We build 10 kV switchgear for factories and substations, in cubicles 800 mm wide.
We need a three-pole withdrawable vacuum circuit breaker to go in them.

1. Volume is 1,000 a year. Factory cost is to stay below 4,000 euros complete, with little money tied up in tools.
2. It works indoors at up to 40 °C, without fans: 12 kV highest voltage, 50 Hz, 1,600 A continuous, 31.5 kA breaking, 80 kA peak. It withstands 42 kV for a minute and 75 kV impulse, to IEC 62271-100.
3. The duty is O - 0.3 s - CO - 180 s - CO, with 10,000 operations.
4. Control supply is 220 V, AC or DC. After a closing it must be ready for the next within 20 s. Without supply, one person must be able to close and open it, with at most 25 turns of our service crank (12 mm hexagon socket). Contact speed must not depend on the person.
5. It plugs onto six round contacts, 55 mm across, 210 mm apart sideways and 275 mm in height, the lower row 280 mm above the rails.
6. Test and service positions lie 200 mm apart. A crank with a 14 mm square socket moves it between them in at most 25 turns.
7. The rails take flanged wheels, 610 mm over the flanges. The front opening is 660 mm wide, with a slot on each side for a 20 x 5 mm tongue. The shutter drives need strikers 80 mm high with flared rear ends, 646 mm over both.
8. It must not move between positions while closed, close between positions, or leave the cubicle except from the test position. While the earthing switch is closed (the cubicle then pushes in a bar by 8 mm) it must not be racked in from the test position.
9. It connects through a 58-way control plug on a flexible lead.
10. To suit cubicle and service trolley it is at most 720 mm high, 730 mm deep in the test position, and 150 kg.

## Design

**What the numbers ask for**

Two demands pull against each other. The short circuit wants contacts pressed together hard, and one person without supply has to be able to do the pressing. For 80 kA peak I plan on about 3,100 N a pole, an estimate that the short-circuit test must confirm. That makes 9.3 kN for three poles.

A magnetic actuator is the first candidate. At 1.5 T a pole face pulls about 0.9 N/mm², so holding 9.3 kN takes some 10,000 mm² of face, which is feasible. But it closes from a charged capacitor, and a crank can't replace that. Springs can be wound by motor or by hand, and they close at the same speed either way. I choose springs.

**Where the drive goes**

The lower contacts are fixed at 280 mm above the rails. My drive needs a box about 160 mm deep. Laid flat under the poles, it would lift the pole deck from 120 to about 215 mm. The insulating rod, contact spring and flexible link need the 164 mm between deck and lower arm, so that fails. The drive stands upright in front of the poles, and rockers under the deck carry its motion to the rear.

**Three poles in a 210 mm pitch**

The upper bracket, with its cooling fins, is 100 mm wide. Left bare, neighbouring brackets would stand 110 mm apart, and 75 kV impulse calls for about 120 mm in air. So each interrupter stands in a cast epoxy tube, 146 mm outside, with terminals and threaded inserts cast in. Only the arm ends with their sprung finger contacts stay bare. They are 88 mm across, which leaves 122 mm, and about 1 mm less when the fingers spread on the fixed contacts. The tubes also work as chimneys: air enters through windows in the skirt and leaves under the caps.

The thinnest copper outside the interrupter is the flexible link beside the stem: (96 - 34) x 8 = 496 mm², so 3.2 A/mm². At an estimated 45 microohm a pole the loss is 3 x 1,600² x 45e-6 = 346 W. The brackets are sawn from aluminium extrusions, since the fins then come with the profile. Each interrupter is an alumina envelope with copper stems and copper-chromium contacts, brazed in vacuum.

**Pressing hard with little torque**

The main shaft turns 32 degrees. At each pole a 45 mm lever and a 53 mm link form a toggle that is nearly straight when closed. The link pushes with 3,100 x 82/90 = 2,820 N, but only 6 mm beside the shaft's centre, so a pole asks for just 17 N m. The plunger travels 14.25 mm: 11 mm of contact gap and 3.25 mm of spring squeeze.

Two closing springs store 100 J between them (21 N/mm each, stretched from 23 to 73 mm). The contact springs take at most 3 x 3,100 N x 3.25 mm = 30 J and the opening spring 26 J. That leaves 44 J for moving masses and friction; whether it is enough, also when closing onto 80 kA peak, has to be tested. A cam passes the energy on, and a latch holds the main shaft until a half shaft releases it.

Charging takes about 55 N m. A bought 8 rpm gear motor drives through a 2:1 chain, which pulls 55/0.0577 = 0.95 kN. Each charge needs one whole turn of the large sprocket, part of it idle, so 15 s. A two-start worm of 10:1 feeds the same chain, so the hand crank needs 20 turns. Roller clutches let motor and crank each drive without turning the other.

**A truck that stays put while closed**

The racking screw is Tr22 with two starts and a lead of 10 mm: 200 mm in 20 turns. One start of 5 mm would need 40. A beam latches into the cubicle's slots with two sprung tongues, and the screw pushes the truck away from it.

The middle rocker carries a finger and a hook. While the breaker is closed, one of them stands in the way of a dog on the screw's stop collar. The screw stops after 25 degrees, or 0.7 mm of travel. Between positions, a slide riding on the disc at the end of the beam's guide rod blocks the closing latch. A lock magnet blocks it too until it is fed, so that the breaker isn't closed while the trip coil has no supply. Notched blades on the tongues pass the tray's wall, so the handles move only in the test position. The earthing bar pushes a rod into the collar's slot, and outside the test position a rail on the beam stops that bar.

**Making a thousand a year**

The cost limit decides the frame. A cast housing 588 mm wide needs a large tool; mild steel sheet of 3 and 4 mm, cut by laser, folded and welded, needs none. Welding distorts it, so the main bearing seats are bored in line afterwards.

The main shaft is splined from end to end with 30 teeth, and every lever angle is a whole number of teeth apart. One investment casting therefore serves all seven of its levers, and the roller lever of the charging shaft too. That is 8,000 castings a year from one wax tool. Worm case and motor bracket are gravity die castings in A356, with their seats, faces and holes machined. Fascia, buttons and flags are moulded in flame-retardant ABS, with draft. I buy motor, solenoids, buffer, switches, chain, bearings and plug.

**Order of assembly**

The frame is welded, bored and coated. Rockers and buffer go in, and the main shaft is pushed in from the side while levers are threaded onto it. The finished poles are bolted to the deck. The charging shaft slides in from the front, complete with its bearings. Latches, coils, controls, charging unit and chain follow. The chassis is bolted on from below, and its collar is pinned to the screw. Arms, finger contacts and guards come next, and the cover is hung in last.

**Check against the brief**

1. Cost: not costed, nor are the tools; both need quotes before release. The untooled frame, the shared lever casting, the extruded brackets and the bought units serve it.
2. Ratings: to be tested, including the heating at 1,600 A and 40 °C without fans. Outside the interrupters the copper carries 3.2 A/mm² at worst; the slotted contact cups inside them run at about the same. The air between the finger contacts is about 121 mm when plugged in, only 1 mm more than the impulse calls for, and the impulse test must confirm it. Finger contacts 90 mm across would leave 119 mm and be 1 mm short.
3. Duty and life: to be tested. The latch has 1.3 ms to spare at worst (below). Recharging in 15 s fits well inside the 180 s pause.
4. Ready again: met at rated voltage, 15 s against 20, as charging asks the motor for about 28 of its rated 40 N m; at 85 % of the voltage it has still to be timed. Charging and opening by hand: met, 20 turns of the 25 allowed and a button. Closing without supply: missed, since the lock magnet needs its 4 W first. The magnet needs a hand release on the front that works only while it is held; only the overcurrent coils then trip by themselves, which has to be tested. What draws the magnet's pin down must keep clear of the closing latch's leg, which swings over it, and has still to be worked out. Contact speed: met, the springs set it. Supply of 220 V, AC or DC: the bought motor and coils are rated for it; the relay board is to be tested.
5. Contact positions: met, 210 and 275 mm, lower row at 280 mm. The fingers close to 54 mm and so grip the 55 mm contacts.
6. Racking: met, 200 mm in 20 turns (limit 25) on a 14 mm square.
7. Cubicle fit: met. 610 mm over the flanges, 650 mm over beam and wheels for the 660 mm opening, 685 mm over the 20 x 5 mm tongues, 646 mm over the strikers, which are 80 mm high and flared at the rear.
8. Interlocks: met by geometry, with 0.7 mm of free travel while closed; to be tried in a cubicle. Against a forced crank: missed, until the screw has its clutch (below).
9. Plug: met, 58 ways on a conduit.
10. Size: met, 653 mm high (at most 720) and, in the test position, 655 mm deep (at most 730). Mass: not shown yet. I declare 138 kg, rounded up from my sum over the pieces. That is only 12 kg under the limit, without hand release and screw clutch, so the first complete one must go on a scale.

Some weak spots remain. A trip given while the cam is still lifting takes effect only when that stroke is over. This stays open: it lengthens a CO onto a short circuit, by a time that must be measured before release, and the buyer has to say whether his protection allows it. The cam dwells an estimated 5.5 to 7 ms. In that time the latch must drop in (about 1 ms) and the half shaft return. If the plate by which the coils turn the half shaft were of steel, the return would take 4.7 ms, at worst 0.2 ms too long. So the plate is of aluminium: in steel it would have about four fifths of the inertia, and at a third of the weight the return takes 4.7 x √(0.2 + 0.8/3) = 3.2 ms. That leaves 5.5 - 1 - 3.2 = 1.3 ms at worst, and needs timing on the first breakers. Whether the plate lasts 10,000 operations has to be tested. The beam stays elastic to an estimated 8.5 kN, about 22 N m on the crank, so forcing the crank against a stop can bend it. The screw is welded from a threaded front and a plain tail, which keeps the threaded piece short but puts a seam in the path of the stop load. It also holds the collar that bars racking while closed. So the screw needs a slipping clutch behind its square, set to 13 N m at most (8.5 kN x 10 mm / 2π = 13.5 N m without any friction) once the torque for plugging in is measured. The square must come forward to make room, and the depth has 75 mm to spare. The worm case keeps a few sharp inside corners that the die maker should round.

Not yet in the model that follows:
- needed before release: hand release, screw clutch

design.py (build123d, millimetres) builds the pieces and their assembly, and ends with product, the parts list, where each made piece names the folder of its shop programs. Its other words: bodies: what moves as one, the first standing still; joins: how the copies of a body hold; joints: a tree, each at 0 in the pose drawn; stops: copies that meet at the end of a range; loops: pins that close a linkage; couples: gears, screws, belts and cables; followers: pushed along until they touch; rolls: how it runs on the floor; springs: their two ends; order: each copy with the way it comes from, and how far; show: about six seconds of the product at work; along: threaded on before the wire is fixed; part_of: the larger machine; yearly: how many are made in a year; spec: the ratings, loads, sizes and flows of such a product; drives: what moves each axis; tools: tool points with their payload; harnesses: wires and cables with their ends, holds and runs, cut to length; fills: oil, gas, sand, potting or vacuum in a vessel, not drawn. Part 1 of 8:

FILE: design.py
"""Withdrawable vacuum circuit breaker, 10 kV, 1600 A, 31.5 kA: closed, springs discharged, in the test position.

x runs to the right, y from the face of the racking beam to the rear, z up from the wheel flanges.
Places in the mechanism are (y, z); its angles count from +y toward +z.
"""

from functools import cache
from math import acos, asin, atan2, cos, degrees, dist, hypot, pi, radians, sin, sqrt, tan

from build123d import *


# ---- Chassis
SCREW_Z, SQUARE, SQUARE_L, CENTRE_D = 27, 14, 16, 5  # the racking crank has a square of 14
RACK_TRAVEL, RACK_LEAD, RACK_PITCH, RACK_D, RACK_TAIL_D = 200, 10, 5, 22, 16  # Tr22 x 10 (P5), left hand
RACK_ROOT_D, NUT_BORE, NUT_ROOT_D, RACK_TIP = RACK_D - RACK_PITCH - 0.5, RACK_D - RACK_PITCH, RACK_D + 0.5, 1.8  # DIN 103
TRAY_X, TRAY_FRONT, TRAY_REAR, TRAY_BOTTOM, TRAY_TOP, CHASSIS_T = 297.5, 33, 401, 5, 47.5, 3
WHEEL_YS, WHEEL_Z, WHEEL_X, WHEEL_W, TREAD_D, AXLE_THREAD = (60, 380), 22, 300, 25, 36, 16
BEAM_X, BEAM_DEPTH, BEAM_H = 325, 31, 41
CHANNEL_X, CHANNEL_DEPTH, CHANNEL_H, CHANNEL_T = 150, 29, 43, 4
BEAM_RIB_X, BEAM_RIB_W, BEAM_RIB_T = 235, 16, 3  # with ribs and channel the beam is elastic to 8.5 kN
SOCKET_BOLTS, SOCKET_TOP, SOCKET_T = [(-28, SCREW_Z), (28, SCREW_Z)], 17.2, 5
HANDLE_X, HANDLE_Z, HANDLE_SPAN, HANDLE_D = 234.5, SCREW_Z, 89, 9
HANDLE_KINK, HANDLE_RISE, HANDLE_REACH, HANDLE_BEND = -10, 32, 30, 16
TONGUE_Y, TONGUE_T, TONGUE_H, TONGUE_HEEL, TONGUE_TIP, TONGUE_TRAVEL = 18, 5, 20, 166, 342.5, 18
TONGUE_GUIDE_XS, TONGUE_GUIDE_T, TONGUE_TAIL_H = (114, 319), 4, 8
NUT_FRONT, NUT_REAR, THRUST_SEAT_D, JOURNAL_D = 40, 76, 30.2, 17
NUT_SCREWS = [(x, y) for x in (-18, 18) for y in (49, 68)]
SCREW_NOSE, SCREW_END = -31, 427
TAIL_JOINT, TAIL_SPIGOT_D, TAIL_BEVEL = 267, 6, 4  # a full V butt weld
COLLAR_Y, COLLAR_D, COLLAR_W, COLLAR_PIN, THREAD_END = NUT_REAR + RACK_TRAVEL, 34, 90, 7, 260
COLLAR_NECK, COLLAR_NECK_D, COLLAR_LEAD_IN = (26, 78), 20, 2
COLLAR_DOG_ENDS, COLLAR_DOG_FACE = (53, 61), 22  # each dog runs from a land into the neck; its face stands so many degrees off the level
STEADY_Y, STEADY_T, STEADY_BORE = COLLAR_Y + COLLAR_NECK[1] + COLLAR_LEAD_IN, 8, COLLAR_D + 1
CATCH_YS, FINGER_YS, CATCH_T, LEDGE_W, LEDGE_ROOM = (318, 332), (138, 150), 8, 7, 32  # where the locking hook and the locking finger bar their dogs
AXLE_SLOT_W, AXLE_SLOT_DEPTH = 1.5, 2.5
GUIDE_ROD_X, GUIDE_HEAD_Y, GUIDE_HEAD_T, GUIDE_HEAD_D, POSITION_SWITCH_X = 60, 260, 4, 31, 71
LOCK_NECK, LOCK_Z, LOCK_TAIL_W = (183, 213), 14.5, 12  # the handle locks
BAR_X, BAR_ROD_YS, BAR_TRAVEL, ROD_GUIDE_X, ROD_STEADY_X = 309, (114, 294), 8, 29, 19
COLLAR_SLOT, COLLAR_SLOT_W = [(BAR_ROD_YS[1] - COLLAR_Y, z) for z in (-5.5, 5.5)], 10  # the rod enters within 25 degrees of the screw's stop
RAIL_BACK, RAIL_FACE, RAIL_T = 262.5, 280, 8  # the interlock rail
EARTH_X, EARTH_BOLT = -57, (-68, 31)
GUIDE_SCREW = (40, 30)
FRAME_BOLTS = [(x, y) for x in (-248, 248) for y in (85, 376)]

# ---- Frame
FRAME_T, FRAME_X, SIDE_X = 4, 294, 288
FRAME_FRONT, BOX_REAR, SLOPE_FOOT, FOOT_FRONT, FRAME_REAR = 8, 170, 220, 277, 402
FRAME_BOTTOM, DECK_Z, KNEE_Z, ROOF_Z = 53, 120, 276, 494
FLOOR_Z, SIDE_IN = FRAME_BOTTOM + FRAME_T, SIDE_X - FRAME_T
SHELL_PATH = [(FRAME_FRONT, ROOF_Z), (BOX_REAR, ROOF_Z), (BOX_REAR, KNEE_Z), (SLOPE_FOOT, DECK_Z), (FRAME_REAR, DECK_Z), (FRAME_REAR, FRAME_BOTTOM)]
INNER_X, OUTER_X = 41, 186  # the partitions' faces toward the middle
INNER_BACK, OUTER_BACK = INNER_X + FRAME_T, OUTER_X + CHASSIS_T
LIFT_HOLE, LIFT_HOLE_D, SHAFT_HOLE_D = (140.5, 457), 35, 40
BEARING_D, BEARING_W, BEARING_SEAT, BEARING_LIP, BOSS_D = 47, 12, 46.98, 1.5, 55  # 6005 in a seat N7
BOSS_LIP, BOSS_LIP_D, LUG_HORN = 2.5, 43, 42
BORING_HOLE_D, BORING_ROOM_D = 48, 50  # the boring bar's way through side plates and outer partitions
FLANGE_SCREWS, FLANGE_W, FLANGE_T = [(22, -28), (-22, 28)], 57, 5
BACKSTOP_D, BACKSTOP_W, BACKSTOP_SEAT, BACKSTOP_FLANGE_W, BACKSTOP_EAR_T = 52, 15, 51.98, 68, 11  # one-way bearing CSK25P in a seat N6
KEY_W, KEY_H, KEY_L, CAM_KEY_L, KEY_DEPTH, KEY_HUB_DEPTH, KEYWAY_R = 8, 5, 14, 28, 3.1, 2, 0.5  # DIN 6885-3
NEEDLE_BORE, NEEDLE_D, NEEDLE_W, NEEDLE_BOSS_D, HALF_SHAFT_D = 12, 16, 10, 20, 11.95  # HK1210 and HN1210; the running clearance is drawn off the shaft
CLEAT_X, CLEAT_DOWN, CLEAT_SCREWS = 216, 36, (-8, 8)  # on the slope, below the knee
EARTH_SCREW, CLIP_SCREW, TIE_BRIDGES = (120, 368), (143, 399), {"upper bridge": (144.5, 301), "lower bridge": (196.5, 133)}
BOARD_BRACKET_SCREWS = [(42, 280), (42, 458.5)]

# ---- Covers
COVER_Y, COVER_T, COVER_X = 1.5, 1.5, 295
COVER_SCREWS = [(-277, 66.5), (277, 66.5)]
COVER_LIP, COVER_HOOK_XS, COVER_HOOK_Y, COVER_HOOK_W, COVER_HOOK_DROP = 12, (-262, 262), 24, 16, 7  # two hooks on the top lip drop into the roof
FASCIA_X, FASCIA_BOTTOM, FASCIA_TOP, FASCIA_Y, FASCIA_T = 186, 62, 492, -12.5, 3
FASCIA_SCREWS = [(x, z) for x in (-172, 172) for z in (90, 300, 470)]
COVER_WINDOWS = [(-164, 140, 77, 248), (-164, -33, 305, 478), (33, 164, 305, 386), (-23, 164, 437, 478)]  # behind the fascia, which the bars between them back
FLAG_Z, COUNTER_Z, CHARGE_FLAG_X = 410.5, 354, 111.5
BUTTON_X, BUTTON_Z, BUTTON_W, BUTTON_H, BUTTON_TRAVEL = 70.5, 276, 36, 32, 8
BUTTON_FACE, BUTTON_RIM, BUTTON_COLLAR = FASCIA_Y - 1.5, FASCIA_Y + 11.5, FASCIA_Y + 7.5
WORM_X, WORM_Z, CRANK_FUNNEL = 160, 210, (14.5, 12, 10)  # radii and depth
FUNNELS = [((0, FLAG_Z), (35, 33), (34.5, 22), 6), ((0, COUNTER_Z), (34.5, 20), (23, 9), 5), ((CHARGE_FLAG_X, FLAG_Z), (38, 24), (37, 22), 5)]  # centre, mouth, throat, depth
GUARD_T, GUARD_X, GUARD_FRONT, SHIELD_Y, SHIELD_X, SHIELD_TOP = 2, 320, 18, 66, 316, 641
GUARD_SCREWS = [(84, 114), (84, 418)]
SHIELD_SCREWS = [(x, z) for x in (-303, 303) for z in (510, 625)]
ROOF_SCREWS = [(-206, 100), (206, 100)]
SHUTTER_FRONT, SHUTTER_REAR, SHUTTER_Z, SHUTTER_H, SHUTTER_W = 272, 444, 122, 80, 29
SHUTTER_YS, SHUTTER_SCREW_DROP = (289.5, 358), 16
SHUTTER_SCREWS = [(y, SHUTTER_Z - SHUTTER_SCREW_DROP) for y in SHUTTER_YS]

# ---- Control plug
ELBOW_X, ELBOW_Y, ELBOW_MOUTH, ELBOW_R, CONDUIT_Z = -128, 40, -160, 22, 515.5
ELBOW_SCREWS = [(-112, ELBOW_Y - 16), (-112, ELBOW_Y + 16)]
CONDUIT_D, CONDUIT_ROOT_D, CONDUIT_BORE, CONDUIT_PITCH = 36, 31.5, 29, 10
CONDUIT_WAY = [(-190, 38, 516.5), (-224, 29.5, 521.5), (-259, 15.5, 533.5), (-284, 12.5, 553), (-289, 19.5, 569.5), (-281.5, 29, 585.5),
               (-254.5, 40.5, 594.5), (-216.5, 45, 591.5), (-174.5, 45, 589.5), (-131.5, 41, 592), (-88.5, 31, 600), (-60, 24.5, 605.5)]
PLUG_AT, PLUG_PITCH, PLUG_ROLL, PLUG_W, PLUG_TOP = (94.5, 24, 576.5), 7.5, 9, 58, 35
PLUG_MOUTH, PLUG_THROAT, PLUG_NECK_Z, CONDUIT_GRIP = -126, -90, 14, 15
PLUG_FLOOR, PLUG_CONTACTS = -5, sorted((11 * (k - (count - 1) / 2), y) for y, count in ((-16.5, 15), (-5.5, 14), (5.5, 14), (16.5, 15)) for k in range(count))

# ---- Poles; y counts from the pole's axis
POLE_PITCH, POLE_Y = 210, 318
POLE_XS = (-POLE_PITCH, 0, POLE_PITCH)
LOWER_ARM_Z, ARM_SPACING = 284, 275  # 12 kV truck: the lower arm stands 280 above the rail
ARM_ZS = (LOWER_ARM_Z, LOWER_ARM_Z + ARM_SPACING)
TUBE_D, TUBE_BORE, TUBE_TOP, CAP_D, CAP_TOP = 146, 132, 614.5, 156, 627
CAP_T, CAP_CORE_R, CAP_ARC, CAP_POST_W, CAP_SKIRT_Z, CAP_EAR_W, CAP_EAR_Z, CAP_CATCH_W, CAP_CATCH_Z = 2.5, 69, 66, 12, 608, 20, 598, 7, 602
TUBE_MOUTH, SKIRT_Z, SKIRT_L, SKIRT_BORE, SKIRT_T = 136, 235, 56, 108, 5  # the bore tapers from both ends to an inner skirt: 255 of creepage to earth
FOOT_W, FOOT_L, STAY_Z, TUBE_BLEND = 152, 162, 429, 3
FOOT_BOLTS = [(x, y) for x in (-58, 58) for y in (-64, 64)]
INSERT_D, INSERT_L = 18, 24
SEAT_Y, TERMINAL_FACE, TERMINAL_D, TERMINAL_SCREW_X = 58, 90, 56, 18.5
BOSS_FACE, SLEEVE_END, SLEEVE_D, SLEEVE_T, SLEEVE_ROOT_DS = 97, 238, 83, 4, (91, 84)
SLEEVE_RING, SLEEVE_RING_GAP = 3, 2.4
ARM_D, ARM_BORE, ARM_SOCKET_D, ARM_FOOT_D, ARM_GROOVE_D, ARM_END, ARM_FLOOR = 55, 45, 46, 50, 52.5, 259, 26
TULIP_Y, TULIP_BORE, FINGER_L, FINGER_T, FINGER_PAIRS = 270, 54, 54, 3, 18  # tulip 55: the fingers spread on the fixed contact
GARTER_R, GARTER_D, GARTER_WIRE, GARTER_YS = 41.5, 5, 0.7, (-21, -15.5, 15.5, 21)  # 88 over the springs: leaves 121 of air between the poles when plugged in
GARTER_SET = 0.2  # the stretched springs are drawn so far into their grooves
CARRIER_YS, CARRIER_T, CARRIER_SEAT_R = (-7, 7), 2, 33
CONTACT_Z, CONTACT_D, CONTACT_T, CUP_H, CONTACT_GAP = 440, 64, 5, 28, 11
ENVELOPE_Z, ENVELOPE_H, ENVELOPE_D, ENVELOPE_BORE, LEDGE_Z = 350, 154, 102, 92, 430
END_H, END_T, END_HOLE_D, SEAL_T, SEAL_BORE = 12, 2, 40, 0.8, 82
STEM_D, STEM_NOSE_D, STEM_BOTTOM, STEM_TOP, BELLOWS_TOP = 32, 29, 270, 532, 397
BELLOWS_Z, BELLOWS_D, BELLOWS_BORE = ENVELOPE_Z - END_H + END_T, 54, 41
SHIELD_T, EDGE_SHIELD_T, EDGE_SHIELD_BORE, SUPPORT_D, SUPPORT_T, VENT_D = 1, 0.8, 68, 32, 3, 3
SHIELD_DS, SHIELD_ZS, SHIELD_RIM_R, BELLOWS_CUP_D = (86, 89), (376, 479), 4, 58  # lower and upper wall of the vapour shield, and the radius by which its rims curve inward
GUIDE_RIBS, GUIDE_RIB_R, GUIDE_RIB_L, GUIDE_RIB_W, GUIDE_PEG_D, GUIDE_PEG_L, GUIDE_PEGS = 8, 23, 9, 2.4, 4, 5, [(-9.5, -23), (9.5, -23)]
UPPER_BRACKET_TOP, KEYWAY_W, KEYWAY_DEPTH, KEYWAY_END = 590, 6, 2.5, 378
BRACKET_Z, BRACKET_TOP, FOIL_T, FOIL_W, FOIL_PALM_W, CLAMP_H = 314, 330, 8, 70, 96, 20
FOIL_TOP_SCREWS, FOIL_END_SCREWS = [(-28, 19), (28, 19)], [(-25, -8), (25, -8)]
PINCH_X, PINCH_Y, BOW_Y, FOIL_ENDS, FOIL_HOLES = 18, 22, -26, (29, 4), (STEM_D + 2, STEM_NOSE_D + 1)
STEM_NOSE, STUD_SHOULDER, STUD_FLATS, STUD_ENGAGED = STEM_BOTTOM - FOIL_T, 249, 17, 24
HOUSING_Z, HOUSING_TOP, HOUSING_D, STACK_TOP, STACK_H, GLAND_L = 121, 181, 58, 176, 39, 8
HOUSING_BORE, GLAND_D, GLAND_PITCH, PLUNGER_D, ROD_TOP, STUD_ROOT = 50.4, 52, 1.5, 24, 241, 216
PLUNGER_FOOT, PLUNGER_FLATS, PLUNGER_FLATS_H, PLUNGER_EYE_H, PLUNGER_ENGAGED = 115, 21, 6, 25, 20  # the wipe is set by 1.5 either way

# ---- Mechanism
MAIN, ROCKER, HALF_SHAFT = (146, 176), (236, 86), (65, 256)
CHARGE, DRIVE_PIVOT, HOLD_PIVOT, CLOSE_PIVOT = (100, 402), (28, 327), (105, 256), (55, 312)
AUX, FLAG_PIVOT = (42, FLAG_Z), (152, 447)
SHAFT_D, PIN_D, PIVOT_D, ROLLER_D, PLAY = 25, 12, 16, 24, 0.06
BUSH_PRESS = 0.05  # a bush's bore closes by as much
RELIEF_R, RELIEF_DEPTH, RELIEF_FLOOR, RELIEF_W = 0.6, 0.5, 1, 2.5  # the groove at a ground shoulder
LEVER_R, LEVER_W, HUB_D, FORK_GAP, FORK_ROOT, LINK_T, LATCH_T = 45, 23, 42, 11, 24, 10, 8
SWING, OVERTRAVEL, CHARGED = 32, 2.5, 190  # degrees of the main and the charging shaft
SWING_ROOM, LIFTER_ROOM = 2.5, 2  # cam (degrees) and blocking bars leave the open main shaft room for two buffer shims fewer
POLE_ANGLE, DRIVE_ANGLE, HOLD_ANGLE, OPENING_ANGLE, BUFFER_ANGLE = 266, 194, 170, 206, 338  # levers of the main shaft, whole teeth of its spline apart
SPLINE_TEETH, SPLINE_MODULE, SPLINE_FLANK, SPLINE_SHIFT, SPLINE_BORE, SPLINE_PLAY = 30, 0.8, 25, 0.2, 23.2, 0.04  # involute, centred on its ground crests
MAIN_END, LEVER_PIN_D, HUB_PIN_D = SIDE_X - 2, 5, 8
CAM_X, HOLD_X, OPENING_X, BUFFER_X = 24, -24, -76, -140
POLE_LINK, DRIVE_LINK, AUX_LINK, AUX_ARM = 53, 138.5, 248, 25
ROCKER_FRONT, ROCKER_REAR, DRIVE_ARM, DRIVE_SPREAD, DRIVE_CHEEK_RS = 90, 82, 75, 26, (17, 12)
CAM_RISE, CAM_PRESS, CAM_TOUCH, CAM_TOP, CAM_EASE, CAM_END = CHARGED, 217, 248, 316, 320, 347  # degrees of the charging shaft
APPROACH, LET_DOWN = 15, 2.5  # degrees of the main shaft
FLYWHEEL_D, FLYWHEEL_RIM, FLYWHEEL_T, FLYWHEEL_SPOKES = 122, 12, 15, 3
HOLD_SWING, HOLD_RESET, HOLD_THRUST, HALF_SHAFT_SET, TAIL_SLOPE = 11, 1.5, 92, 24, 12  # degrees
NOTCH_PAST, TAIL_PAST, PROP_OVERLAP, GATE_GAP = 0.6, 0.6, 5, 0.8  # margins of the latches
NOTCH_W, NOTCH_R = 15, 2
TAIL_END, TAIL_END_SLOPE = 9, 280  # the end face of the holding latch's tail
CRANK_R, CRANK_X, CRANK_W, CRANK_PIN_D, SPRING_X = 25, 207, 16, 14.04, 248
CLOSING_ANCHOR, OPENING_ANCHOR, OPENING_SPRING_X, HOOK_SEAT_D, HOOK_SEAT_W, HOOK_SEAT_R = (100, 114), (141, 411), -107, 14, 8, 1.5  # the anchors: middles of the eye bolts' eyes
HOOK_SLEEVE_D, HOOK_SLEEVE_SEAT, HOOK_SLEEVE_W = 27, 21, 13
EYE_D, EYE_BORE, EYE_W, EYE_BOLT_LS, EYE_STAND, ANCHOR_TS, ANCHOR_W = 20, 10, 12, (55, 65), 15, (6, 10), 32  # DIN 444 M10; closing, opening
BUFFER_Y, BUFFER_STROKE, BUFFER_RIB_Y, BUFFER_RIB_H, DOUBLER_D, DOUBLER_T = 175, 4, 21, 30, 50, 6  # the contacts open freely for half their gap
BUFFER_D, BUFFER_ROD_D, BUFFER_SHIMS, BUFFER_SHIM_T = 32, 14, 4, 0.5  # each shim takes 0.9 off the contact gap
WHEEL_FACE, WHEEL_BACK, DRIVE_WHEEL_R, PAWL_W, PAWL_T, PAWL_FOOT, PAWL_LIFT = 100, 120.5, 40, 12, 14, 26, 6
PAWL_ANGLE, DOG_R, DOG_COLLAR, DOG_ROOT_R, DOG_SHANK_D = 360 - CHARGED, 47, 0.6, 0.5, 8.03
PAWL_PIN, PAWL_PIN_D, PAWL_PIN_L, PAWL_POCKET = (34, -1.5), 3, 18, 4
FLAG_CAM_R, FLAG_CAM_LIFT, FLAG_CAM_T, FLAG_NOSE_R, FLAG_NOSE_AT, FLAG_LEVER_X, FLAG_LEVER_T = 26, 9, 6, 2.5, CHARGED - 2, 94.5, 4
CHAIN_X, CHAIN_PITCH, CHAIN_ROLLER_D, CHAIN_LINKS, SPROCKET_T, TOOTH_TIP, SMALL_TEETH, LARGE_TEETH = 124, 9.525, 6.35, 78, 5, 2, 19, 38  # ISO 606 06B
WEB_HOLES, WEB_HOLE_D = 5, 22  # lighten the large sprocket
WORM_MODULE, WORM_TEETH, WORM_STARTS, WORM_PITCH_D, WORM_L, WORM_JOURNAL_D, WORM_SEATS = 2.5, 20, 2, 25, 37.5, 14, (32, 20)
WORM_HELIX = asin(WORM_MODULE * WORM_STARTS / WORM_PITCH_D)  # the module is the hob's, square to the teeth
WORM_LEAD, WORM_ROOT_D, WORM_TIP, WORM_FACE, WHEEL_BACKLASH = pi * WORM_PITCH_D * tan(WORM_HELIX), WORM_PITCH_D - 2.5 * WORM_MODULE, 1.9, 31.5, 0.16
CRANK_HEX, CRANK_HEX_L = 11.8, 16  # the charging crank has a socket of 12
DRIVE = (55, WORM_Z - (WORM_MODULE * WORM_TEETH + WORM_PITCH_D) / 2)
CASE_X, CASE_FRONT, CASE_REAR, CASE_GAP, BUSH_L, DRIVE_BUSH_L = 134, 20, 90, 31, 16, 8
GEARBOX_FACE, MOTOR_Z, CLUTCH_X, DRIVE_SHAFT_D, PILOT_D, PILOT_L = 80, 112, 86, 20, 32, 5
DOWELS, DOWEL_D, DOWEL_L, CHAIN_ROOM_R = [(26, 142), (84, 142)], 5, 16, 35.5
CLUTCH_D, CLUTCH_RACE_D, CLUTCH_W, PRESS = 32, 25, 20, 0.03  # drawn cup roller clutch 25 x 32 x 20
WHEEL_CLUTCH_W, WORM_WHEEL_W = 30, 20  # HFL2530: a roller clutch between two needle bearings
RACE_SEAT = DRIVE_SHAFT_D + PRESS  # 20 p6, ground: the race slips at 85 N m, and carries 28
CLUTCH_SEAT = CLUTCH_D - PRESS  # 32 P6, fine bored: the seat gives the thin cup its size
MOTOR_SCREWS, CASE_SCREWS = [(32, 125), (78, 125)], [(55, 130), (81, 224)]
STAY_SCREWS, STAY_BOLT, STAY_LUG_T, CHAIN_TAKE_UP = [(94, 137), (174, 137)], (27, 168), 8, (-3, 1)  # the charging unit slides so far to tension the chain
COIL_W, COIL_H, COIL_PIN, COIL_STROKE, LOCK_STROKE = 34, 50, 12, 10, 8
TRIP_COIL_XS, TRIP_COIL = (-88, -124, -160), (37, 185.5)
SHELF_TENONS = (15, 24), (34, 50)  # from y to y, in the outer and the inner partition
CLOSING_COIL, LOCK_MAGNET = (101, 244.5), (64, 210)
LATCH_W, LATCH_HUB_D, RESET_X, TRIP_FLAT, TRIP_TAB, TRIP_SCREW_XS = 10, 26, -172, 4.5, 10, (-90, -156)
GUIDE_FRONT, GUIDE_REAR, GUIDE_T, BUTTON_T, BUTTON_SEAT, BUTTON_BACK = 23, 41, 2, 2.5, -4, 4
BUTTON_GUIDE_SCREWS = [(32, BUTTON_Z - 9), (32, BUTTON_Z + 9)]
POST_D, RETURN_SPAN, HOOK_PIN_D, HOOK_NECK_D, HOOK_OFFSET = 6, 42.5, 3, 2.2, 10
RESET_HOOK, HOLD_HOOK, CLOSE_HOOK = (96, 248), (138, 257.5), (128, 310.5)  # where the return springs pull
HOLD_STOP, CLOSE_STOP, STOP_STUD_D, STOP_D, STOP_COLLAR, STOP_L = (124, 267.5), (113, 301), 8, 12, 6, 25
SETTING_Y, SETTING_LUG_Z, SETTING_LUG_T, SETTING_SCREW_L = 81, 268, 6, 25  # the screw sets the trip latch's bite to 1.2, by 0.3 a turn
COUNTER_PIVOT, COUNTER_SIDE, COUNTER_ARM, COUNTER_PIN_D = (49, 355), 7, 16, 4
AUX_SCREWS = [(AUX[0], AUX[1] - 30), (AUX[0], AUX[1] + 30)]
AUX_LEVER_X, AUX_LINK_X, AUX_LINK_T = -72, -63.7, 3
LIMIT_SWITCH, SWITCH_T, SWITCH_HOLES, SWITCH_DECKS = (60, 469.5), 24, [(5.5, -12.5), (18.5, -3.5)], (-8, 0, 8)
SWITCH_REACH, SWITCH_STROKE, SWITCH_PRESS, SWITCH_SETTING = 6.5, 6, 3, 2  # it switches at 1.5; the charge switch is set up or down in slots
SLIDE_X, SLIDE_T, BLOCKING_T, SLIDE_LIFT, SLIDE_STUDS = 49.5, 3, 2, 7.5, [(102, 103), (73, 283)]
BAR_LIFTS = {"plate": SLIDE_LIFT + LIFTER_ROOM, "slide": SLIDE_LIFT + 0.5}  # what the slots of the blocking bars allow
GATE_PIN, GATE_PIN_D, GATE_PIN_L, LIFTER_D, SLIDE_STUD_D = (CLOSE_PIVOT[0], 271), 4, 28, 10, 8

# ---- Controls
BOARD_X, BOARD_Z, BOARD_W, BOARD_H, BOARD_T, BOARD_HOLE_D, BOARD_PLATE_Y = -234, 330, 76, 160, 1.6, 3.2, 51
BOARD_HOLES = [(x, z) for x in (-33, 33) for z in (-74, 74)]
SPRING_WINDOW = (-260, -232, 290, 428)  # in the board bracket, where the left closing spring swings by
CONTROL_VOLTS, LOAD_WATTS = 220, {"MOTOR": 70, "TRIP": 220, "LOCK": 4, "CLOSE": 220}
BOARD_INPUTS = ["CLOSE", "CLOSED", "CLOSE_N", "READY", "LOCK_N", "IN_PLACE", "TRIP_N", "TRIPPING", "MOTOR_N", "CHARGING"]  # J1, from pin 1
LOAD_FEEDS = dict(zip(LOAD_WATTS, ("CHARGING", "TRIPPING", "IN_PLACE", "CLOSING")))
BOARD_OUTPUTS = [net for load, feed in LOAD_FEEDS.items() for net in (feed, f"{load}_N")]  # J2
WAFERS, WAFER_PITCH, AUX_W, AUX_H, AUX_TERMINAL_YS = 10, 10, 48, 46, (-18, -6, 6, 18)
COIL_TAB_Y, COIL_TAB_Z, COIL_TAB_PITCH, SWITCH_TABS, TAB_W, TAB_L = -21, 36, 10, (22, -8, 7), 4.8, 8  # tabs 4.8 x 0.5, DIN 46244
MAGNET_CONTACT = (COIL_W / 2 + 5, -13, 38)  # where the tabs leave the lock magnet's own contact
BUSHING_D, BUSHING_BORE, MOUNT_W, MOUNT_H, CLIP_BORE, CLIP_REACH, SLEEVED_D = 22, 17.5, 13, 4, 7, 12, 7.4
LOOM_HOLE, LOW_HOLES = (34, 462), [(24, 160), (44, 166), (30, 212)]  # through all partitions; through the first three

CUT = Mode.SUBTRACT
WAYS = {"x": (1, 0, 0), "y": (0, 1, 0), "z": (0, 0, 1), "-x": (-1, 0, 0), "-y": (0, -1, 0), "-z": (0, 0, -1)}
ORIGIN = (0, 0)


# ======================================================================== Linkages

def polar(centre, radius, angle):
    return centre[0] + radius * cos(radians(angle)), centre[1] + radius * sin(radians(angle))


def heading(start, end):
    return degrees(atan2(end[1] - start[1], end[0] - start[0]))


def swung(point, centre, angle):
    return polar(centre, dist(centre, point), heading(centre, point) + angle)


def knee(pivot, arm, pin, link, side):
    """The end of an arm about pivot that a link ties to pin."""
    reach = dist(pivot, pin)
    return polar(pivot, arm, heading(pivot, pin) + side * degrees(acos((arm**2 + reach**2 - link**2) / (2 * arm * reach))))


def lever_pin(angle):
    return polar(MAIN, LEVER_R, angle)


def rocker_pin(turn=0):
    return knee(ROCKER, ROCKER_FRONT, lever_pin(POLE_ANGLE + turn), POLE_LINK, 1)


def plunger_pin(turn=0):
    return polar(ROCKER, ROCKER_REAR, heading(rocker_pin(turn), ROCKER))


def drive_pin(turn=0):
    return knee(DRIVE_PIVOT, DRIVE_ARM, lever_pin(DRIVE_ANGLE + turn), DRIVE_LINK, 1)


def cam_roller(turn=0):
    return swung(drive_pin(turn), DRIVE_PIVOT, DRIVE_SPREAD)


def aux_pin(turn=0):
    return knee(AUX, AUX_ARM, lever_pin(OPENING_ANGLE + turn), AUX_LINK, 1)


def eased(value, start, end):
    return (1 - cos(pi * min(max((value - start) / (end - start), 0), 1))) / 2


def cam_law(angle):
    """The main shaft's turn at that angle of the charging shaft. The quick first rise dies away as the contacts touch, at 0.65 m/s.
    The cam dwells while latch and half shaft drop in, and then lets the shaft down onto them."""
    rise = (SWING_ROOM + APPROACH) * eased(angle, CAM_RISE, CAM_TOUCH) + (SWING + OVERTRAVEL - APPROACH) * eased(angle, CAM_PRESS, CAM_TOP)
    return rise - LET_DOWN * eased(angle, CAM_EASE, CAM_END) - SWING - SWING_ROOM


def pitch_radius(teeth):
    return CHAIN_PITCH / 2 / sin(pi / teeth)


def spring_post(hook, way):
    return hook[0], hook[1] + way * RETURN_SPAN


PLUNGER_TRAVEL = plunger_pin()[1] - plunger_pin(-SWING)[1]
WIPE = PLUNGER_TRAVEL - CONTACT_GAP
ROCKER_TILT = heading(rocker_pin(), ROCKER)
HOLDING_STUD = INNER_X + HOLD_X - LATCH_T / 2, LATCH_T, FRAME_T + DOUBLER_T
BUFFER_TOP = lever_pin(BUFFER_ANGLE - SWING)[1] - ROLLER_D / 2  # its head, pushed home
RESET_POST, HOLD_POST, CLOSE_POST = spring_post(RESET_HOOK, 1), spring_post(HOLD_HOOK, 1), spring_post(CLOSE_HOOK, -1)
CHAIN_SPLAY = degrees(asin((pitch_radius(LARGE_TEETH) - pitch_radius(SMALL_TEETH)) / dist(DRIVE, CHARGE)))
CHAIN_ANGLE = heading(DRIVE, CHARGE)
FLANGE_BOLTS = [(CHARGE[0] + y, CHARGE[1] + z) for y, z in FLANGE_SCREWS]
SLOPE_ANGLE = heading(SHELL_PATH[2], SHELL_PATH[3])
CLEAT_PLACE = Pos(CLEAT_X, *polar(SHELL_PATH[2], CLEAT_DOWN, SLOPE_ANGLE)) * Rot(X=SLOPE_ANGLE)
PLUG_PLACE = Pos(PLUG_AT) * Rot(Y=PLUG_PITCH) * Rot(X=PLUG_ROLL)


# ======================================================================== Sketches and features

def across(axis, at=0):
    """The sketch plane across an axis. Its coordinates are (y, z), (x, z) or (x, y)."""
    return {"x": Plane.YZ.offset(at), "y": Plane.XZ.offset(-at), "z": Plane.XY.offset(at)}[axis]


def outline(corners):
    """A polygon. A third number rounds its corner."""
    with BuildSketch() as sketch:
        ordered = corners if sum(a[0] * b[1] - a[1] * b[0] for a, b in zip(corners, [*corners[1:], corners[0]])) > 0 else corners[::-1]
        Polygon(*[corner[:2] for corner in ordered], align=None)
        for u, v, *radius in corners:
            if radius and radius[0]:
                fillet(sketch.vertices().sort_by_distance((u, v, 0))[0], radius[0])
    return sketch.sketch


def rect(u0, u1, v0, v1, radius=0):
    return [(u0, v0, radius), (u1, v0, radius), (u1, v1, radius), (u0, v1, radius)]


def window(centre, width, height, radius=0):
    return rect(centre[0] - width / 2, centre[0] + width / 2, centre[1] - height / 2, centre[1] + height / 2, radius)


def both_sides(half):
    """An outline from its half at positive u."""
    return [*half, *[(-u, *rest) for u, *rest in half[::-1]]]


def wrapped(*circles):
    """The outline round circles (centre, radius), given anticlockwise."""
    normals = [heading(a, b) - degrees(acos((r - s) / dist(a, b))) for (a, r), (b, s) in zip(circles, [*circles[1:], circles[0]])]
    with BuildSketch() as sketch:
        with BuildLine():
            for k, (centre, radius) in enumerate(circles):
                arrive, leave = normals[k - 1], normals[k]
                ThreePointArc(*[polar(centre, radius, a) for a in (arrive, arrive + (leave - arrive) % 360 / 2, leave)])
                Line(polar(centre, radius, leave), polar(*circles[(k + 1) % len(circles)], leave))
        make_face()
    return sketch.sketch


def round_section(centre, diameter):
    with BuildSketch() as sketch:
        with Locations(centre):
            Circle(diameter / 2)
    return sketch.sketch


def obround(start, end, width):
    return wrapped((start, width / 2), (end, width / 2))


def sheet_faces(path, thickness, radius):
    """Both faces of a bent sheet. The metal lies on the right of the path; radius is the inner one."""
    ways = [heading(a, b) for a, b in zip(path, path[1:])]
    near, far = [path[0]], [polar(path[0], thickness, ways[0] - 90)]
    for corner, before, after in zip(path[1:], ways, ways[1:]):
        turn = (after - before + 180) % 360 - 180
        near.append((*corner, radius + thickness * (turn < 0)))
        far.append((*polar(corner, thickness / cos(radians(turn / 2)), before + turn / 2 - 90), radius + thickness * (turn > 0)))
    return [*near, path[-1]], [*far, polar(path[-1], thickness, ways[-1] - 90)]


def folded(path, thickness, radius=None):
    near, far = sheet_faces(path, thickness, radius or thickness)
    return near + far[::-1]


def pad(axis, section, start, end, mode=Mode.ADD):
    """Extrudes a sketch, or the polygon of a list of corners, along an axis."""
    sketch = outline(section) if isinstance(section, list) else section
    extrude(across(axis, min(start, end)) * sketch, abs(end - start), dir=WAYS[axis], mode=mode)


def drafted(axis, section, start, end, angle=1, mode=Mode.ADD):
    """A pad of a moulding, which narrows from start to end."""
    sketch, pull = across(axis, start) * (outline(section) if isinstance(section, list) else section), Vector(WAYS[axis]) * (end - start)
    prism = Solid.extrude(sketch.face(), pull)
    walls = prism.faces().filter_by(lambda face: abs(face.normal_at().dot(pull)) < 0.01)
    add(prism.draft(walls, Plane(sketch.center(), z_dir=pull), angle), mode=mode)


def boss(axis, diameter, start, end, centres=(ORIGIN,), mode=Mode.ADD):
    with BuildSketch() as circles:
        with Locations(*centres):
            Circle(diameter / 2)
    pad(axis, circles.sketch, start, end, mode)


def drill(axis, diameter, start, end, centres=(ORIGIN,)):
    boss(axis, diameter, start, end, centres, CUT)


def block(x0, x1, y0, y1, z0, z1, mode=Mode.ADD):
    pad("z", rect(x0, x1, y0, y1), z0, z1, mode)


def turn(axis, profile, mode=Mode.ADD):
    """Revolves corners (radius, place along the axis) about that axis."""
    plane = {"x": Plane.YX, "y": Plane.XY, "z": Plane.XZ}[axis]
    revolve(plane * outline(profile), Axis((0, 0, 0), WAYS[axis]), mode=mode)


def stepped(start, *steps, lead_in=0.5):
    """The profile of a shaft from steps (diameter, end), with both ends chamfered. A third number rounds a step's corners."""
    corners, at = [], start
    for diameter, end, *radius in steps:
        corners += [(diameter / 2, at, *radius), (diameter / 2, end, *radius)]
        at = end
    first, last = corners[0][0], corners[-1][0]
    return [(0, start), (first - lead_in, start), (first, start + lead_in), *corners[1:-1], (last, at - lead_in), (last - lead_in, at), (0, at)]


def relieved(profile, shoulder):
    """A shaft's profile with a round groove at that shoulder, in which the grinding wheel runs out."""
    (r, k), _ = sorted((corner[0], k) for k, corner in enumerate(profile) if corner[1] == shoulder)
    way = 1 if profile[k + 1][0] == r else -1
    groove = [(r - RELIEF_DEPTH, shoulder, RELIEF_R), (r - RELIEF_DEPTH, shoulder + way * RELIEF_FLOOR), (r, shoulder + way * RELIEF_W)]
    return [*profile[:k], *groove[::way], *profile[k + 1:]]


def hexagon(flats):
    return [polar(ORIGIN, flats / 2 / cos(pi / 6), 60 * k) for k in range(6)]


def sector(inner, outer, start, end, centre=ORIGIN):
    with BuildSketch() as sketch:
        with BuildLine():
            for radius in (inner, outer):
                CenterArc(centre, radius, start, end - start)
            for angle in (start, end):
                Line(polar(centre, inner, angle), polar(centre, outer, angle))
        make_face()
    return sketch.sketch


def cross_hole(diameter, x, angle, length):
    """A pin's hole through a shaft along x, square to an arm that points to angle."""
    with Locations(Pos(x, 0, 0) * Rot(X=angle)):
        Cylinder(diameter / 2, length, mode=CUT)


# ======================================================================== Standard parts

CAP_HEADS = {3: (5.5, 2.5), 4: (7, 3), 5: (8.5, 4), 6: (10, 5), 8: (13, 6), 10: (16, 8), 16: (24, 14)}  # ISO 4762: head, key
BUTTON_HEADS = {5: (9.5, 2.75, 3), 6: (10.5, 3.3, 4), 8: (14, 4.4, 5)}  # ISO 7380: head, height, key
HEXAGONS = {5: (8, 3.5, 4.7), 6: (10, 4, 5.2), 8: (13, 5.3, 6.8), 10: (16, 6.4, 8.4)}  # ISO 4017, 4032: flats, head, nut
THIN_NUTS = {10: (16, 5), 12: (18, 6)}  # ISO 4035: flats, height
WASHERS = {5: (5.3, 10, 1), 6: (6.4, 12, 1.6), 8: (8.4, 16, 1.6)}  # ISO 7089
CONICAL_WASHERS = {8: (8.4, 18, 2), 12: (13, 29, 3), 16: (17, 39, 4)}  # DIN 6796, pressed flat
SPRING_WASHER = (6.1, 11.8, 1.6)  # DIN 127 for M6, pressed flat
CIRCLIP_GROOVE, CIRCLIP_T = 23.9, 1.2  # DIN 471 for a shaft of 25
E_CLIPS = {6: (12, 0.7), 9: (18.5, 1.1), 12: (23, 1.3)}  # DIN 6799: outside, thickness
GROOVE_W = {size: thickness + 0.05 for size, (_, thickness) in E_CLIPS.items()}


def shank(d, length):
    return [(0, -length), (0.4 * d, -length), (d / 2, 0.1 * d - length), (d / 2, 0)]


@cache
def make_cap_screw(d, length):
    head, key = CAP_HEADS[d]
    with BuildPart() as screw:
        turn("z", [*shank(d, length), (head / 2, 0), (head / 2, 0.9 * d), (head / 2 - 0.09 * d, d), (0, d)])
        pad("z", hexagon(key), 0.45 * d, d, CUT)
    return screw.part


@cache
def make_button_screw(d, length):
    head, height, key = BUTTON_HEADS[d]
    with BuildPart() as screw:
        turn("z", [*shank(d, length), (head / 2, 0), (head / 2, 0.2 * height), (0.39 * head, 0.72 * height, d / 2), (0.23 * head, height), (0, height)])
        pad("z", hexagon(key), 0.4 * height, height, CUT)
    return screw.part


@cache
def make_pan_screw(d, length):
    """ISO 7045."""
    head, height = 2 * d, 0.77 * d
    with BuildPart() as screw:
        turn("z", [*shank(d, length), (head / 2, 0), (head / 2, height, 0.45 * d), (0, height)])
        for axis in "xy":
            pad(axis, both_sides([(0.12 * d, 0.2 * height), (0.56 * d, height)]), -0.11 * d, 0.11 * d, CUT)
    return screw.part


@cache
def make_tapping_screw(d, length):
    with BuildPart() as screw:
        turn("z", [(0, -length), (0.3, -length), (d / 2, 0.8 * d - length), (d / 2, 0), (0.95 * d, 0), (0.95 * d, 0.83 * d, 1), (0, 0.83 * d)])
        for width, height in ((3, 0.7), (0.7, 3)):
            pad("z", window(ORIGIN, width, height), 0.4 * d, d, CUT)
    return screw.part


def make_set_screw(d, length):
    with BuildPart() as screw:
        turn("z", [*shank(d, length), (0, 0)])
        pad("z", hexagon(d / 2), -0.55 * d, 0, CUT)
    return screw.part


def hexagon_head(flats, height):
    corner, chamfer_h = flats / 2 / cos(pi / 6) + 0.1, 0.06 * flats
    pad("z", hexagon(flats), 0, height)
    turn("z", [(0, 0), (0.49 * flats, 0), (corner, chamfer_h), (corner, height - chamfer_h), (0.49 * flats, height), (0, height)], Mode.INTERSECT)


@cache
def make_bolt(d, length):
    with BuildPart() as bolt:
        hexagon_head(*HEXAGONS[d][:2])
        turn("z", [*shank(d, length), (0, 0)])
    return bolt.part


@cache
def make_nut(d, thin=False):
    flats, *_, height = (THIN_NUTS if thin else HEXAGONS)[d]
    with BuildPart() as nut:
        hexagon_head(flats, height)
        drill("z", d, 0, height)
    return nut.part


@cache
def make_ring(bore, outside, length):
    with BuildPart() as ring:
        boss("z", outside, 0, length)
        drill("z", bore, 0, length)
    return ring.part


@cache
def make_bush(bore, outside, length, lead_in=0.4):
    inner, outer = bore / 2, outside / 2
    end = [(inner, lead_in), (inner + lead_in, 0), (outer - lead_in, 0), (outer, lead_in)]
    with BuildPart() as bush:
        turn("z", [*end, *[(r, length - z) for r, z in end[::-1]]])
    return bush.part


@cache
def make_clinch_nut():
    """M5."""
    with BuildPart() as nut:
        turn("z", [(2.5, -0.9), (3.2, -0.9), (3.2, 0), (4.35, 0), (4.35, 2), (2.5, 2)])
    return nut.part


@cache
def make_weld_nut():
    """DIN 928, M6."""
    with BuildPart() as nut:
        pad("z", window(ORIGIN, 10, 10), 0, 5)
        drill("z", 6, 0, 5)
    return nut.part


@cache
def make_lock_nut(d):
    """ISO 7040."""
    flats, _, height = HEXAGONS[d]
    with BuildPart() as nut:
        add(make_nut(d))
        turn("z", [(d / 2, height), (0.47 * flats, height), (0.4 * flats, height + 0.3 * d), (d / 2, height + 0.3 * d)])
    return nut.part


@cache
def make_o_ring(bore, cord):
    with BuildPart() as ring:
        Torus((bore + cord) / 2, cord / 2)
    return ring.part


def make_washer(d):
    return make_ring(*WASHERS[d])


@cache
def make_spring_washer():
    bore, outside, thickness = SPRING_WASHER
    with BuildPart() as washer:
        pad("z", sector(bore / 2, outside / 2, 5, 355), 0, thickness)
    return washer.part


@cache
def make_e_clip(groove):
    """Its mouth looks to +x."""
    outside, thickness = E_CLIPS[groove]
    with BuildPart() as clip:
        boss("z", outside, 0, thickness)
        drill("z", groove, 0, thickness)
        block(0, outside, -0.42 * groove, 0.42 * groove, 0, thickness, CUT)
    return clip.part


@cache
def make_circlip():
    with BuildPart() as clip:
        pad("z", sector(CIRCLIP_GROOVE / 2, 15, 6, 354), -CIRCLIP_T / 2, CIRCLIP_T / 2)
    return clip.part


def circlip_grooves(*middles):
    """The steps of a shaft up to its last groove."""
    return [step for x in sorted(middles) for step in ((SHAFT_D, x - CIRCLIP_T / 2 - 0.05), (CIRCLIP_GROOVE, x + CIRCLIP_T / 2 + 0.05))]


def eye_seat(wire, outside):
    """A hook bears on both rims of an eye bolt's hole. This is the diameter of a pin that would hold it in the same place."""
    inside = outside / 2 - wire
    return 2 * (inside - sqrt(inside**2 - EYE_W**2 / 4)) - EYE_BORE


CLOSING_WIRE, OPENING_WIRE, HOOK_WRAP = (7, 43), (6.5, 38), 215

# wire, outside, active coils, free length, fitted length, ends
SPRINGS = {
    "Closing spring": (*CLOSING_WIRE, 25, 254, CHARGE[1] - CRANK_R - CLOSING_ANCHOR[1] + (HOOK_SLEEVE_SEAT + eye_seat(*CLOSING_WIRE)) / 2 + CLOSING_WIRE[0], "hooks"),  # 480 to 1530 N; the pair stores 100 J
    "Opening spring": (*OPENING_WIRE, 22, 212, dist(lever_pin(OPENING_ANGLE), OPENING_ANCHOR) + (HOOK_SEAT_D + eye_seat(*OPENING_WIRE)) / 2 + OPENING_WIRE[0], "hooks"),  # 810 to 1440 N; holds the contacts open against the air's pressure
    "Return spring": (1, 10.5, 18, 38.5, RETURN_SPAN + (POST_D + HOOK_NECK_D) / 2 + 1, "hooks"),
    "Reset spring": (1.1, 10.5, 16, 38.5, RETURN_SPAN + (POST_D + HOOK_NECK_D) / 2 + 1.1, "hooks"),
    "Latch spring": (1.4, 10.5, 14, 39.2, RETURN_SPAN + (POST_D + HOOK_NECK_D) / 2 + 1.4, "hooks"),  # 33 to 56 N; drops the latch in while the cam dwells
    "Button spring": (1, 14, 5, 27, GUIDE_FRONT - BUTTON_BACK, "closed"),
    "Pawl spring": (0.6, 6, 8, 19, 15, "closed"),
    "Tongue spring": (1.4, 14, 13, 62, TONGUE_HEEL - TONGUE_GUIDE_XS[0] - TONGUE_GUIDE_T / 2, "closed"),
    "Interlock spring": (1.1, 12, 8, 38, 30, "closed"),
}


@cache
def make_spring(name):
    """The length of a tension spring counts to the middle of the wire of its hooks."""
    wire, outside, _, _, fitted, ends = SPRINGS[name]
    eye = (outside - wire) * (ends == "hooks")
    with BuildPart() as coil:
        turn("z", rect(outside / 2 - wire, outside / 2, eye, fitted - eye))
        for middle, root, way in ((eye / 2, eye + wire, -1), (fitted - eye / 2, fitted - eye - wire, 1)) if eye else ():
            with Locations(Pos(0, 0, middle) * Rot(X=90 * way) * Rot(Z=-10)):
                Torus(eye / 2, wire / 2, major_angle=HOOK_WRAP, align=None)
            boss("z", 0.9 * wire, middle, root, [(eye / 2, 0)])
        boss("z", outside + 1, 0, fitted, mode=Mode.INTERSECT)
    return coil.part


@cache
def make_eye_bolt(length):
    """DIN 444 LB M10, about the middle of its eye."""
    with BuildPart() as bolt:
        boss("y", EYE_D, -EYE_W / 2, EYE_W / 2)
        turn("z", [*shank(10, length), (0, 0)])
        drill("y", EYE_BORE, -EYE_W, EYE_W)
    return bolt.part


@cache
def make_hook_pin():
    """DIN 1469; z = 0 is the middle of the latch."""
    with BuildPart() as pin:
        turn("z", stepped(-LATCH_T / 2, (HOOK_PIN_D, HOOK_OFFSET - 0.6), (HOOK_NECK_D, HOOK_OFFSET + 0.6), (HOOK_PIN_D, HOOK_OFFSET + 2), lead_in=0.3))
    return pin.part


# ======================================================================== Chassis

TRAY_CEILING = TRAY_TOP - CHASSIS_T
BEAM_BOTTOM, BEAM_TOP = SCREW_Z - BEAM_H / 2, SCREW_Z + BEAM_H / 2
RAIL_Z = BEAM_BOTTOM + CHASSIS_T
POSITION_SWITCHES = [Pos(POSITION_SWITCH_X, GUIDE_HEAD_Y + GUIDE_HEAD_T + SWITCH_REACH - SWITCH_PRESS, TRAY_CEILING - SWITCH_T / 2) * Rot(X=180),
                     Pos(POSITION_SWITCH_X, GUIDE_HEAD_Y - RACK_TRAVEL - SWITCH_REACH + SWITCH_PRESS, TRAY_CEILING - SWITCH_T / 2)]  # test, service
POSITION_SWITCH_SCREWS = [tuple((place * Pos(*hole)).position)[:2] for place in POSITION_SWITCHES for hole in SWITCH_HOLES]
CATCH_X = LEVER_W / 2
LOCK_EDGE, TONGUE_BACK = LOCK_NECK[0] - TONGUE_TRAVEL, TONGUE_Y + TONGUE_T
HANDLE_LEG_XS = (HANDLE_X - HANDLE_SPAN / 2, HANDLE_X + HANDLE_SPAN / 2)


def make_tray():
    t, bend = CHASSIS_T, 2 * CHASSIS_T
    wall_top = TRAY_TOP - bend - 1
    with BuildPart() as tray:
        pad("y", folded([(-TRAY_X, TRAY_BOTTOM), (-TRAY_X, TRAY_TOP), (TRAY_X, TRAY_TOP), (TRAY_X, TRAY_BOTTOM)], t), TRAY_FRONT + bend + 1, TRAY_REAR - bend - 1)
        pad("x", folded([(TRAY_FRONT, TRAY_BOTTOM), (TRAY_FRONT, TRAY_TOP), (TRAY_REAR, TRAY_TOP), (TRAY_REAR, TRAY_BOTTOM)], t), bend + 1 - TRAY_X, TRAY_X - bend - 1)
        for y in (TRAY_FRONT, TRAY_REAR - t):  # the walls close the corners below the reliefs
            block(-TRAY_X, TRAY_X, y, y + t, TRAY_BOTTOM, wall_top)
        for side in (-1, 1):
            block(side * TRAY_X, side * (TRAY_X - t), TRAY_FRONT + t + 0.5, TRAY_REAR - t - 0.5, TRAY_BOTTOM, wall_top)
            inside = [(100, 355), (100, 252), (70, 252), (70, 105)] if side > 0 else [(-36, 355), (-36, 105)]
            pad("z", [(*corner, 12) for corner in (*inside, (side * 279, 105), (side * 279, 355))], TRAY_CEILING, TRAY_TOP, CUT)
            pad("z", rect(150 if side > 0 else -60, side * 222, 55, 90, 12), TRAY_CEILING, TRAY_TOP, CUT)
            pad("y", rect(side * (LOCK_EDGE - 1), side * (LOCK_NECK[1] + 1), LOCK_Z - 0.7, LOCK_Z + t + 0.7), TRAY_FRONT, TRAY_FRONT + t, CUT)  # for the handle lock
        pad("y", rect(RAIL_BACK - 0.7, RAIL_FACE + 1, RAIL_Z - 1, RAIL_Z + RAIL_T + 1), TRAY_FRONT, TRAY_FRONT + t, CUT)  # for the interlock rail
        for (front, rear), width in ((FINGER_YS, CATCH_T), (CATCH_YS, LEDGE_W + CATCH_T)):  # for the locking finger and the locking hook
            pad("z", rect(CATCH_X - 1.5, CATCH_X + width + 1.5, front - 16, rear + 4, 2), TRAY_CEILING, TRAY_TOP, CUT)
        pad("z", rect(SLIDE_X - 0.7, SLIDE_X + SLIDE_T + 0.7, GUIDE_HEAD_Y - RACK_TRAVEL + 2, GUIDE_HEAD_Y + 2, 1), TRAY_CEILING, TRAY_TOP, CUT)  # for the blocking slide
        for diameter, centres in ((11, FRAME_BOLTS), (6.6, NUT_SCREWS), (3, POSITION_SWITCH_SCREWS)):
            drill("z", diameter, TRAY_CEILING, TRAY_TOP, centres)
        drill("x", 10.2, -TRAY_X, TRAY_X, [(y, WHEEL_Z) for y in WHEEL_YS])
        drill("x", 6, -TRAY_X, t - TRAY_X, [(129, WHEEL_Z), (161, WHEEL_Z)])
        drill("x", 10.3, TRAY_X - t, TRAY_X, [(y, SCREW_Z) for y in BAR_ROD_YS])
        for diameter, centre in ((RACK_D + 1, (0, SCREW_Z)), (10.3, (GUIDE_ROD_X, SCREW_Z)), (9, EARTH_BOLT)):
            drill("y", diameter, TRAY_FRONT, TRAY_FRONT + t, [centre])
        for diameter, centres in ((RACK_TAIL_D + 2, [(0, SCREW_Z)]), (12, [(-150, SCREW_Z), (150, SCREW_Z)]), (7, [(x, 24.5) for x in (-197, -177, 177, 197)]),
                                  (5.5, [GUIDE_SCREW, (242, 37)]), (9, [EARTH_BOLT])):
            drill("y", diameter, TRAY_REAR - t, TRAY_REAR, centres)
        block(EARTH_X - 13, EARTH_X + 13, TRAY_REAR - t, TRAY_REAR, TRAY_BOTTOM, 14, CUT)  # lets the cubicle's earth contact in
    return tray.part


@cache
def make_wheel():
    tread = TREAD_D / 2
    with BuildPart() as wheel:
        turn("z", [(8, 0), (WHEEL_Z, 0, 0.8), (WHEEL_Z, 4, 1), (tread, 5), (tread, WHEEL_W - 2), (tread - 2, WHEEL_W), (13.5, WHEEL_W), (13.5, WHEEL_W - 7), (8, WHEEL_W - 7)])
    return wheel.part


@cache
def make_wheel_axle():
    """z = 0 is the shoulder on the tray's wall."""
    journal = WHEEL_X - TRAY_X + WHEEL_W - 7 + 0.2
    with BuildPart() as axle:
        turn("z", stepped(-AXLE_THREAD, (10, 0), (16 - PLAY, journal), (24, journal + 3)))
        block(-AXLE_SLOT_W / 2, AXLE_SLOT_W / 2, -6, 6, -AXLE_THREAD, AXLE_SLOT_DEPTH - AXLE_THREAD, CUT)  # a screwdriver holds it while the nut is run on
    return axle.part


def make_beam():
    t, bend = CHASSIS_T, 2 * CHASSIS_T
    with BuildPart() as beam:
        pad("x", folded([(BEAM_DEPTH, BEAM_BOTTOM), (0, BEAM_BOTTOM), (0, BEAM_TOP), (BEAM_DEPTH, BEAM_TOP)], t), -BEAM_X, BEAM_X)
        for side in (-1, 1):
            block(side * (BEAM_X - bend - 1), side * BEAM_X, 0, bend + 1, BEAM_BOTTOM, BEAM_TOP, CUT)
            block(side * (BEAM_X - t - 0.5), side * BEAM_X, 0, BEAM_DEPTH, BEAM_BOTTOM, BEAM_TOP, CUT)
        pad("z", folded([(BEAM_X, TONGUE_Y - 1), (BEAM_X, 0), (-BEAM_X, 0), (-BEAM_X, TONGUE_Y - 1)], t), BEAM_BOTTOM + bend, BEAM_TOP - bend)
        for side in (-1, 1):
            block(side * (BEAM_X - t), side * BEAM_X, bend + 1, TONGUE_Y - 1, BEAM_BOTTOM, BEAM_TOP)
            for leg in HANDLE_LEG_XS:
                pad("y", obround((side * (leg - TONGUE_TRAVEL + 0.75), HANDLE_Z), (side * (leg - 0.75), HANDLE_Z), HANDLE_D + 1.5), 0, t, CUT)
        drill("y", 18, 0, t, [(0, SCREW_Z)])
        drill("y", 6.6, 0, t, SOCKET_BOLTS)
        drill("y", 5.5, 0, t, [(GUIDE_ROD_X, SCREW_Z)])
    return beam.part


@cache
def make_beam_rib():
    """A flat bar, welded along a flange's edge."""
    with BuildPart() as rib:
        block(-BEAM_RIB_X, BEAM_RIB_X, -BEAM_RIB_W / 2, BEAM_RIB_W / 2, -BEAM_RIB_T / 2, BEAM_RIB_T / 2)
    return rib.part
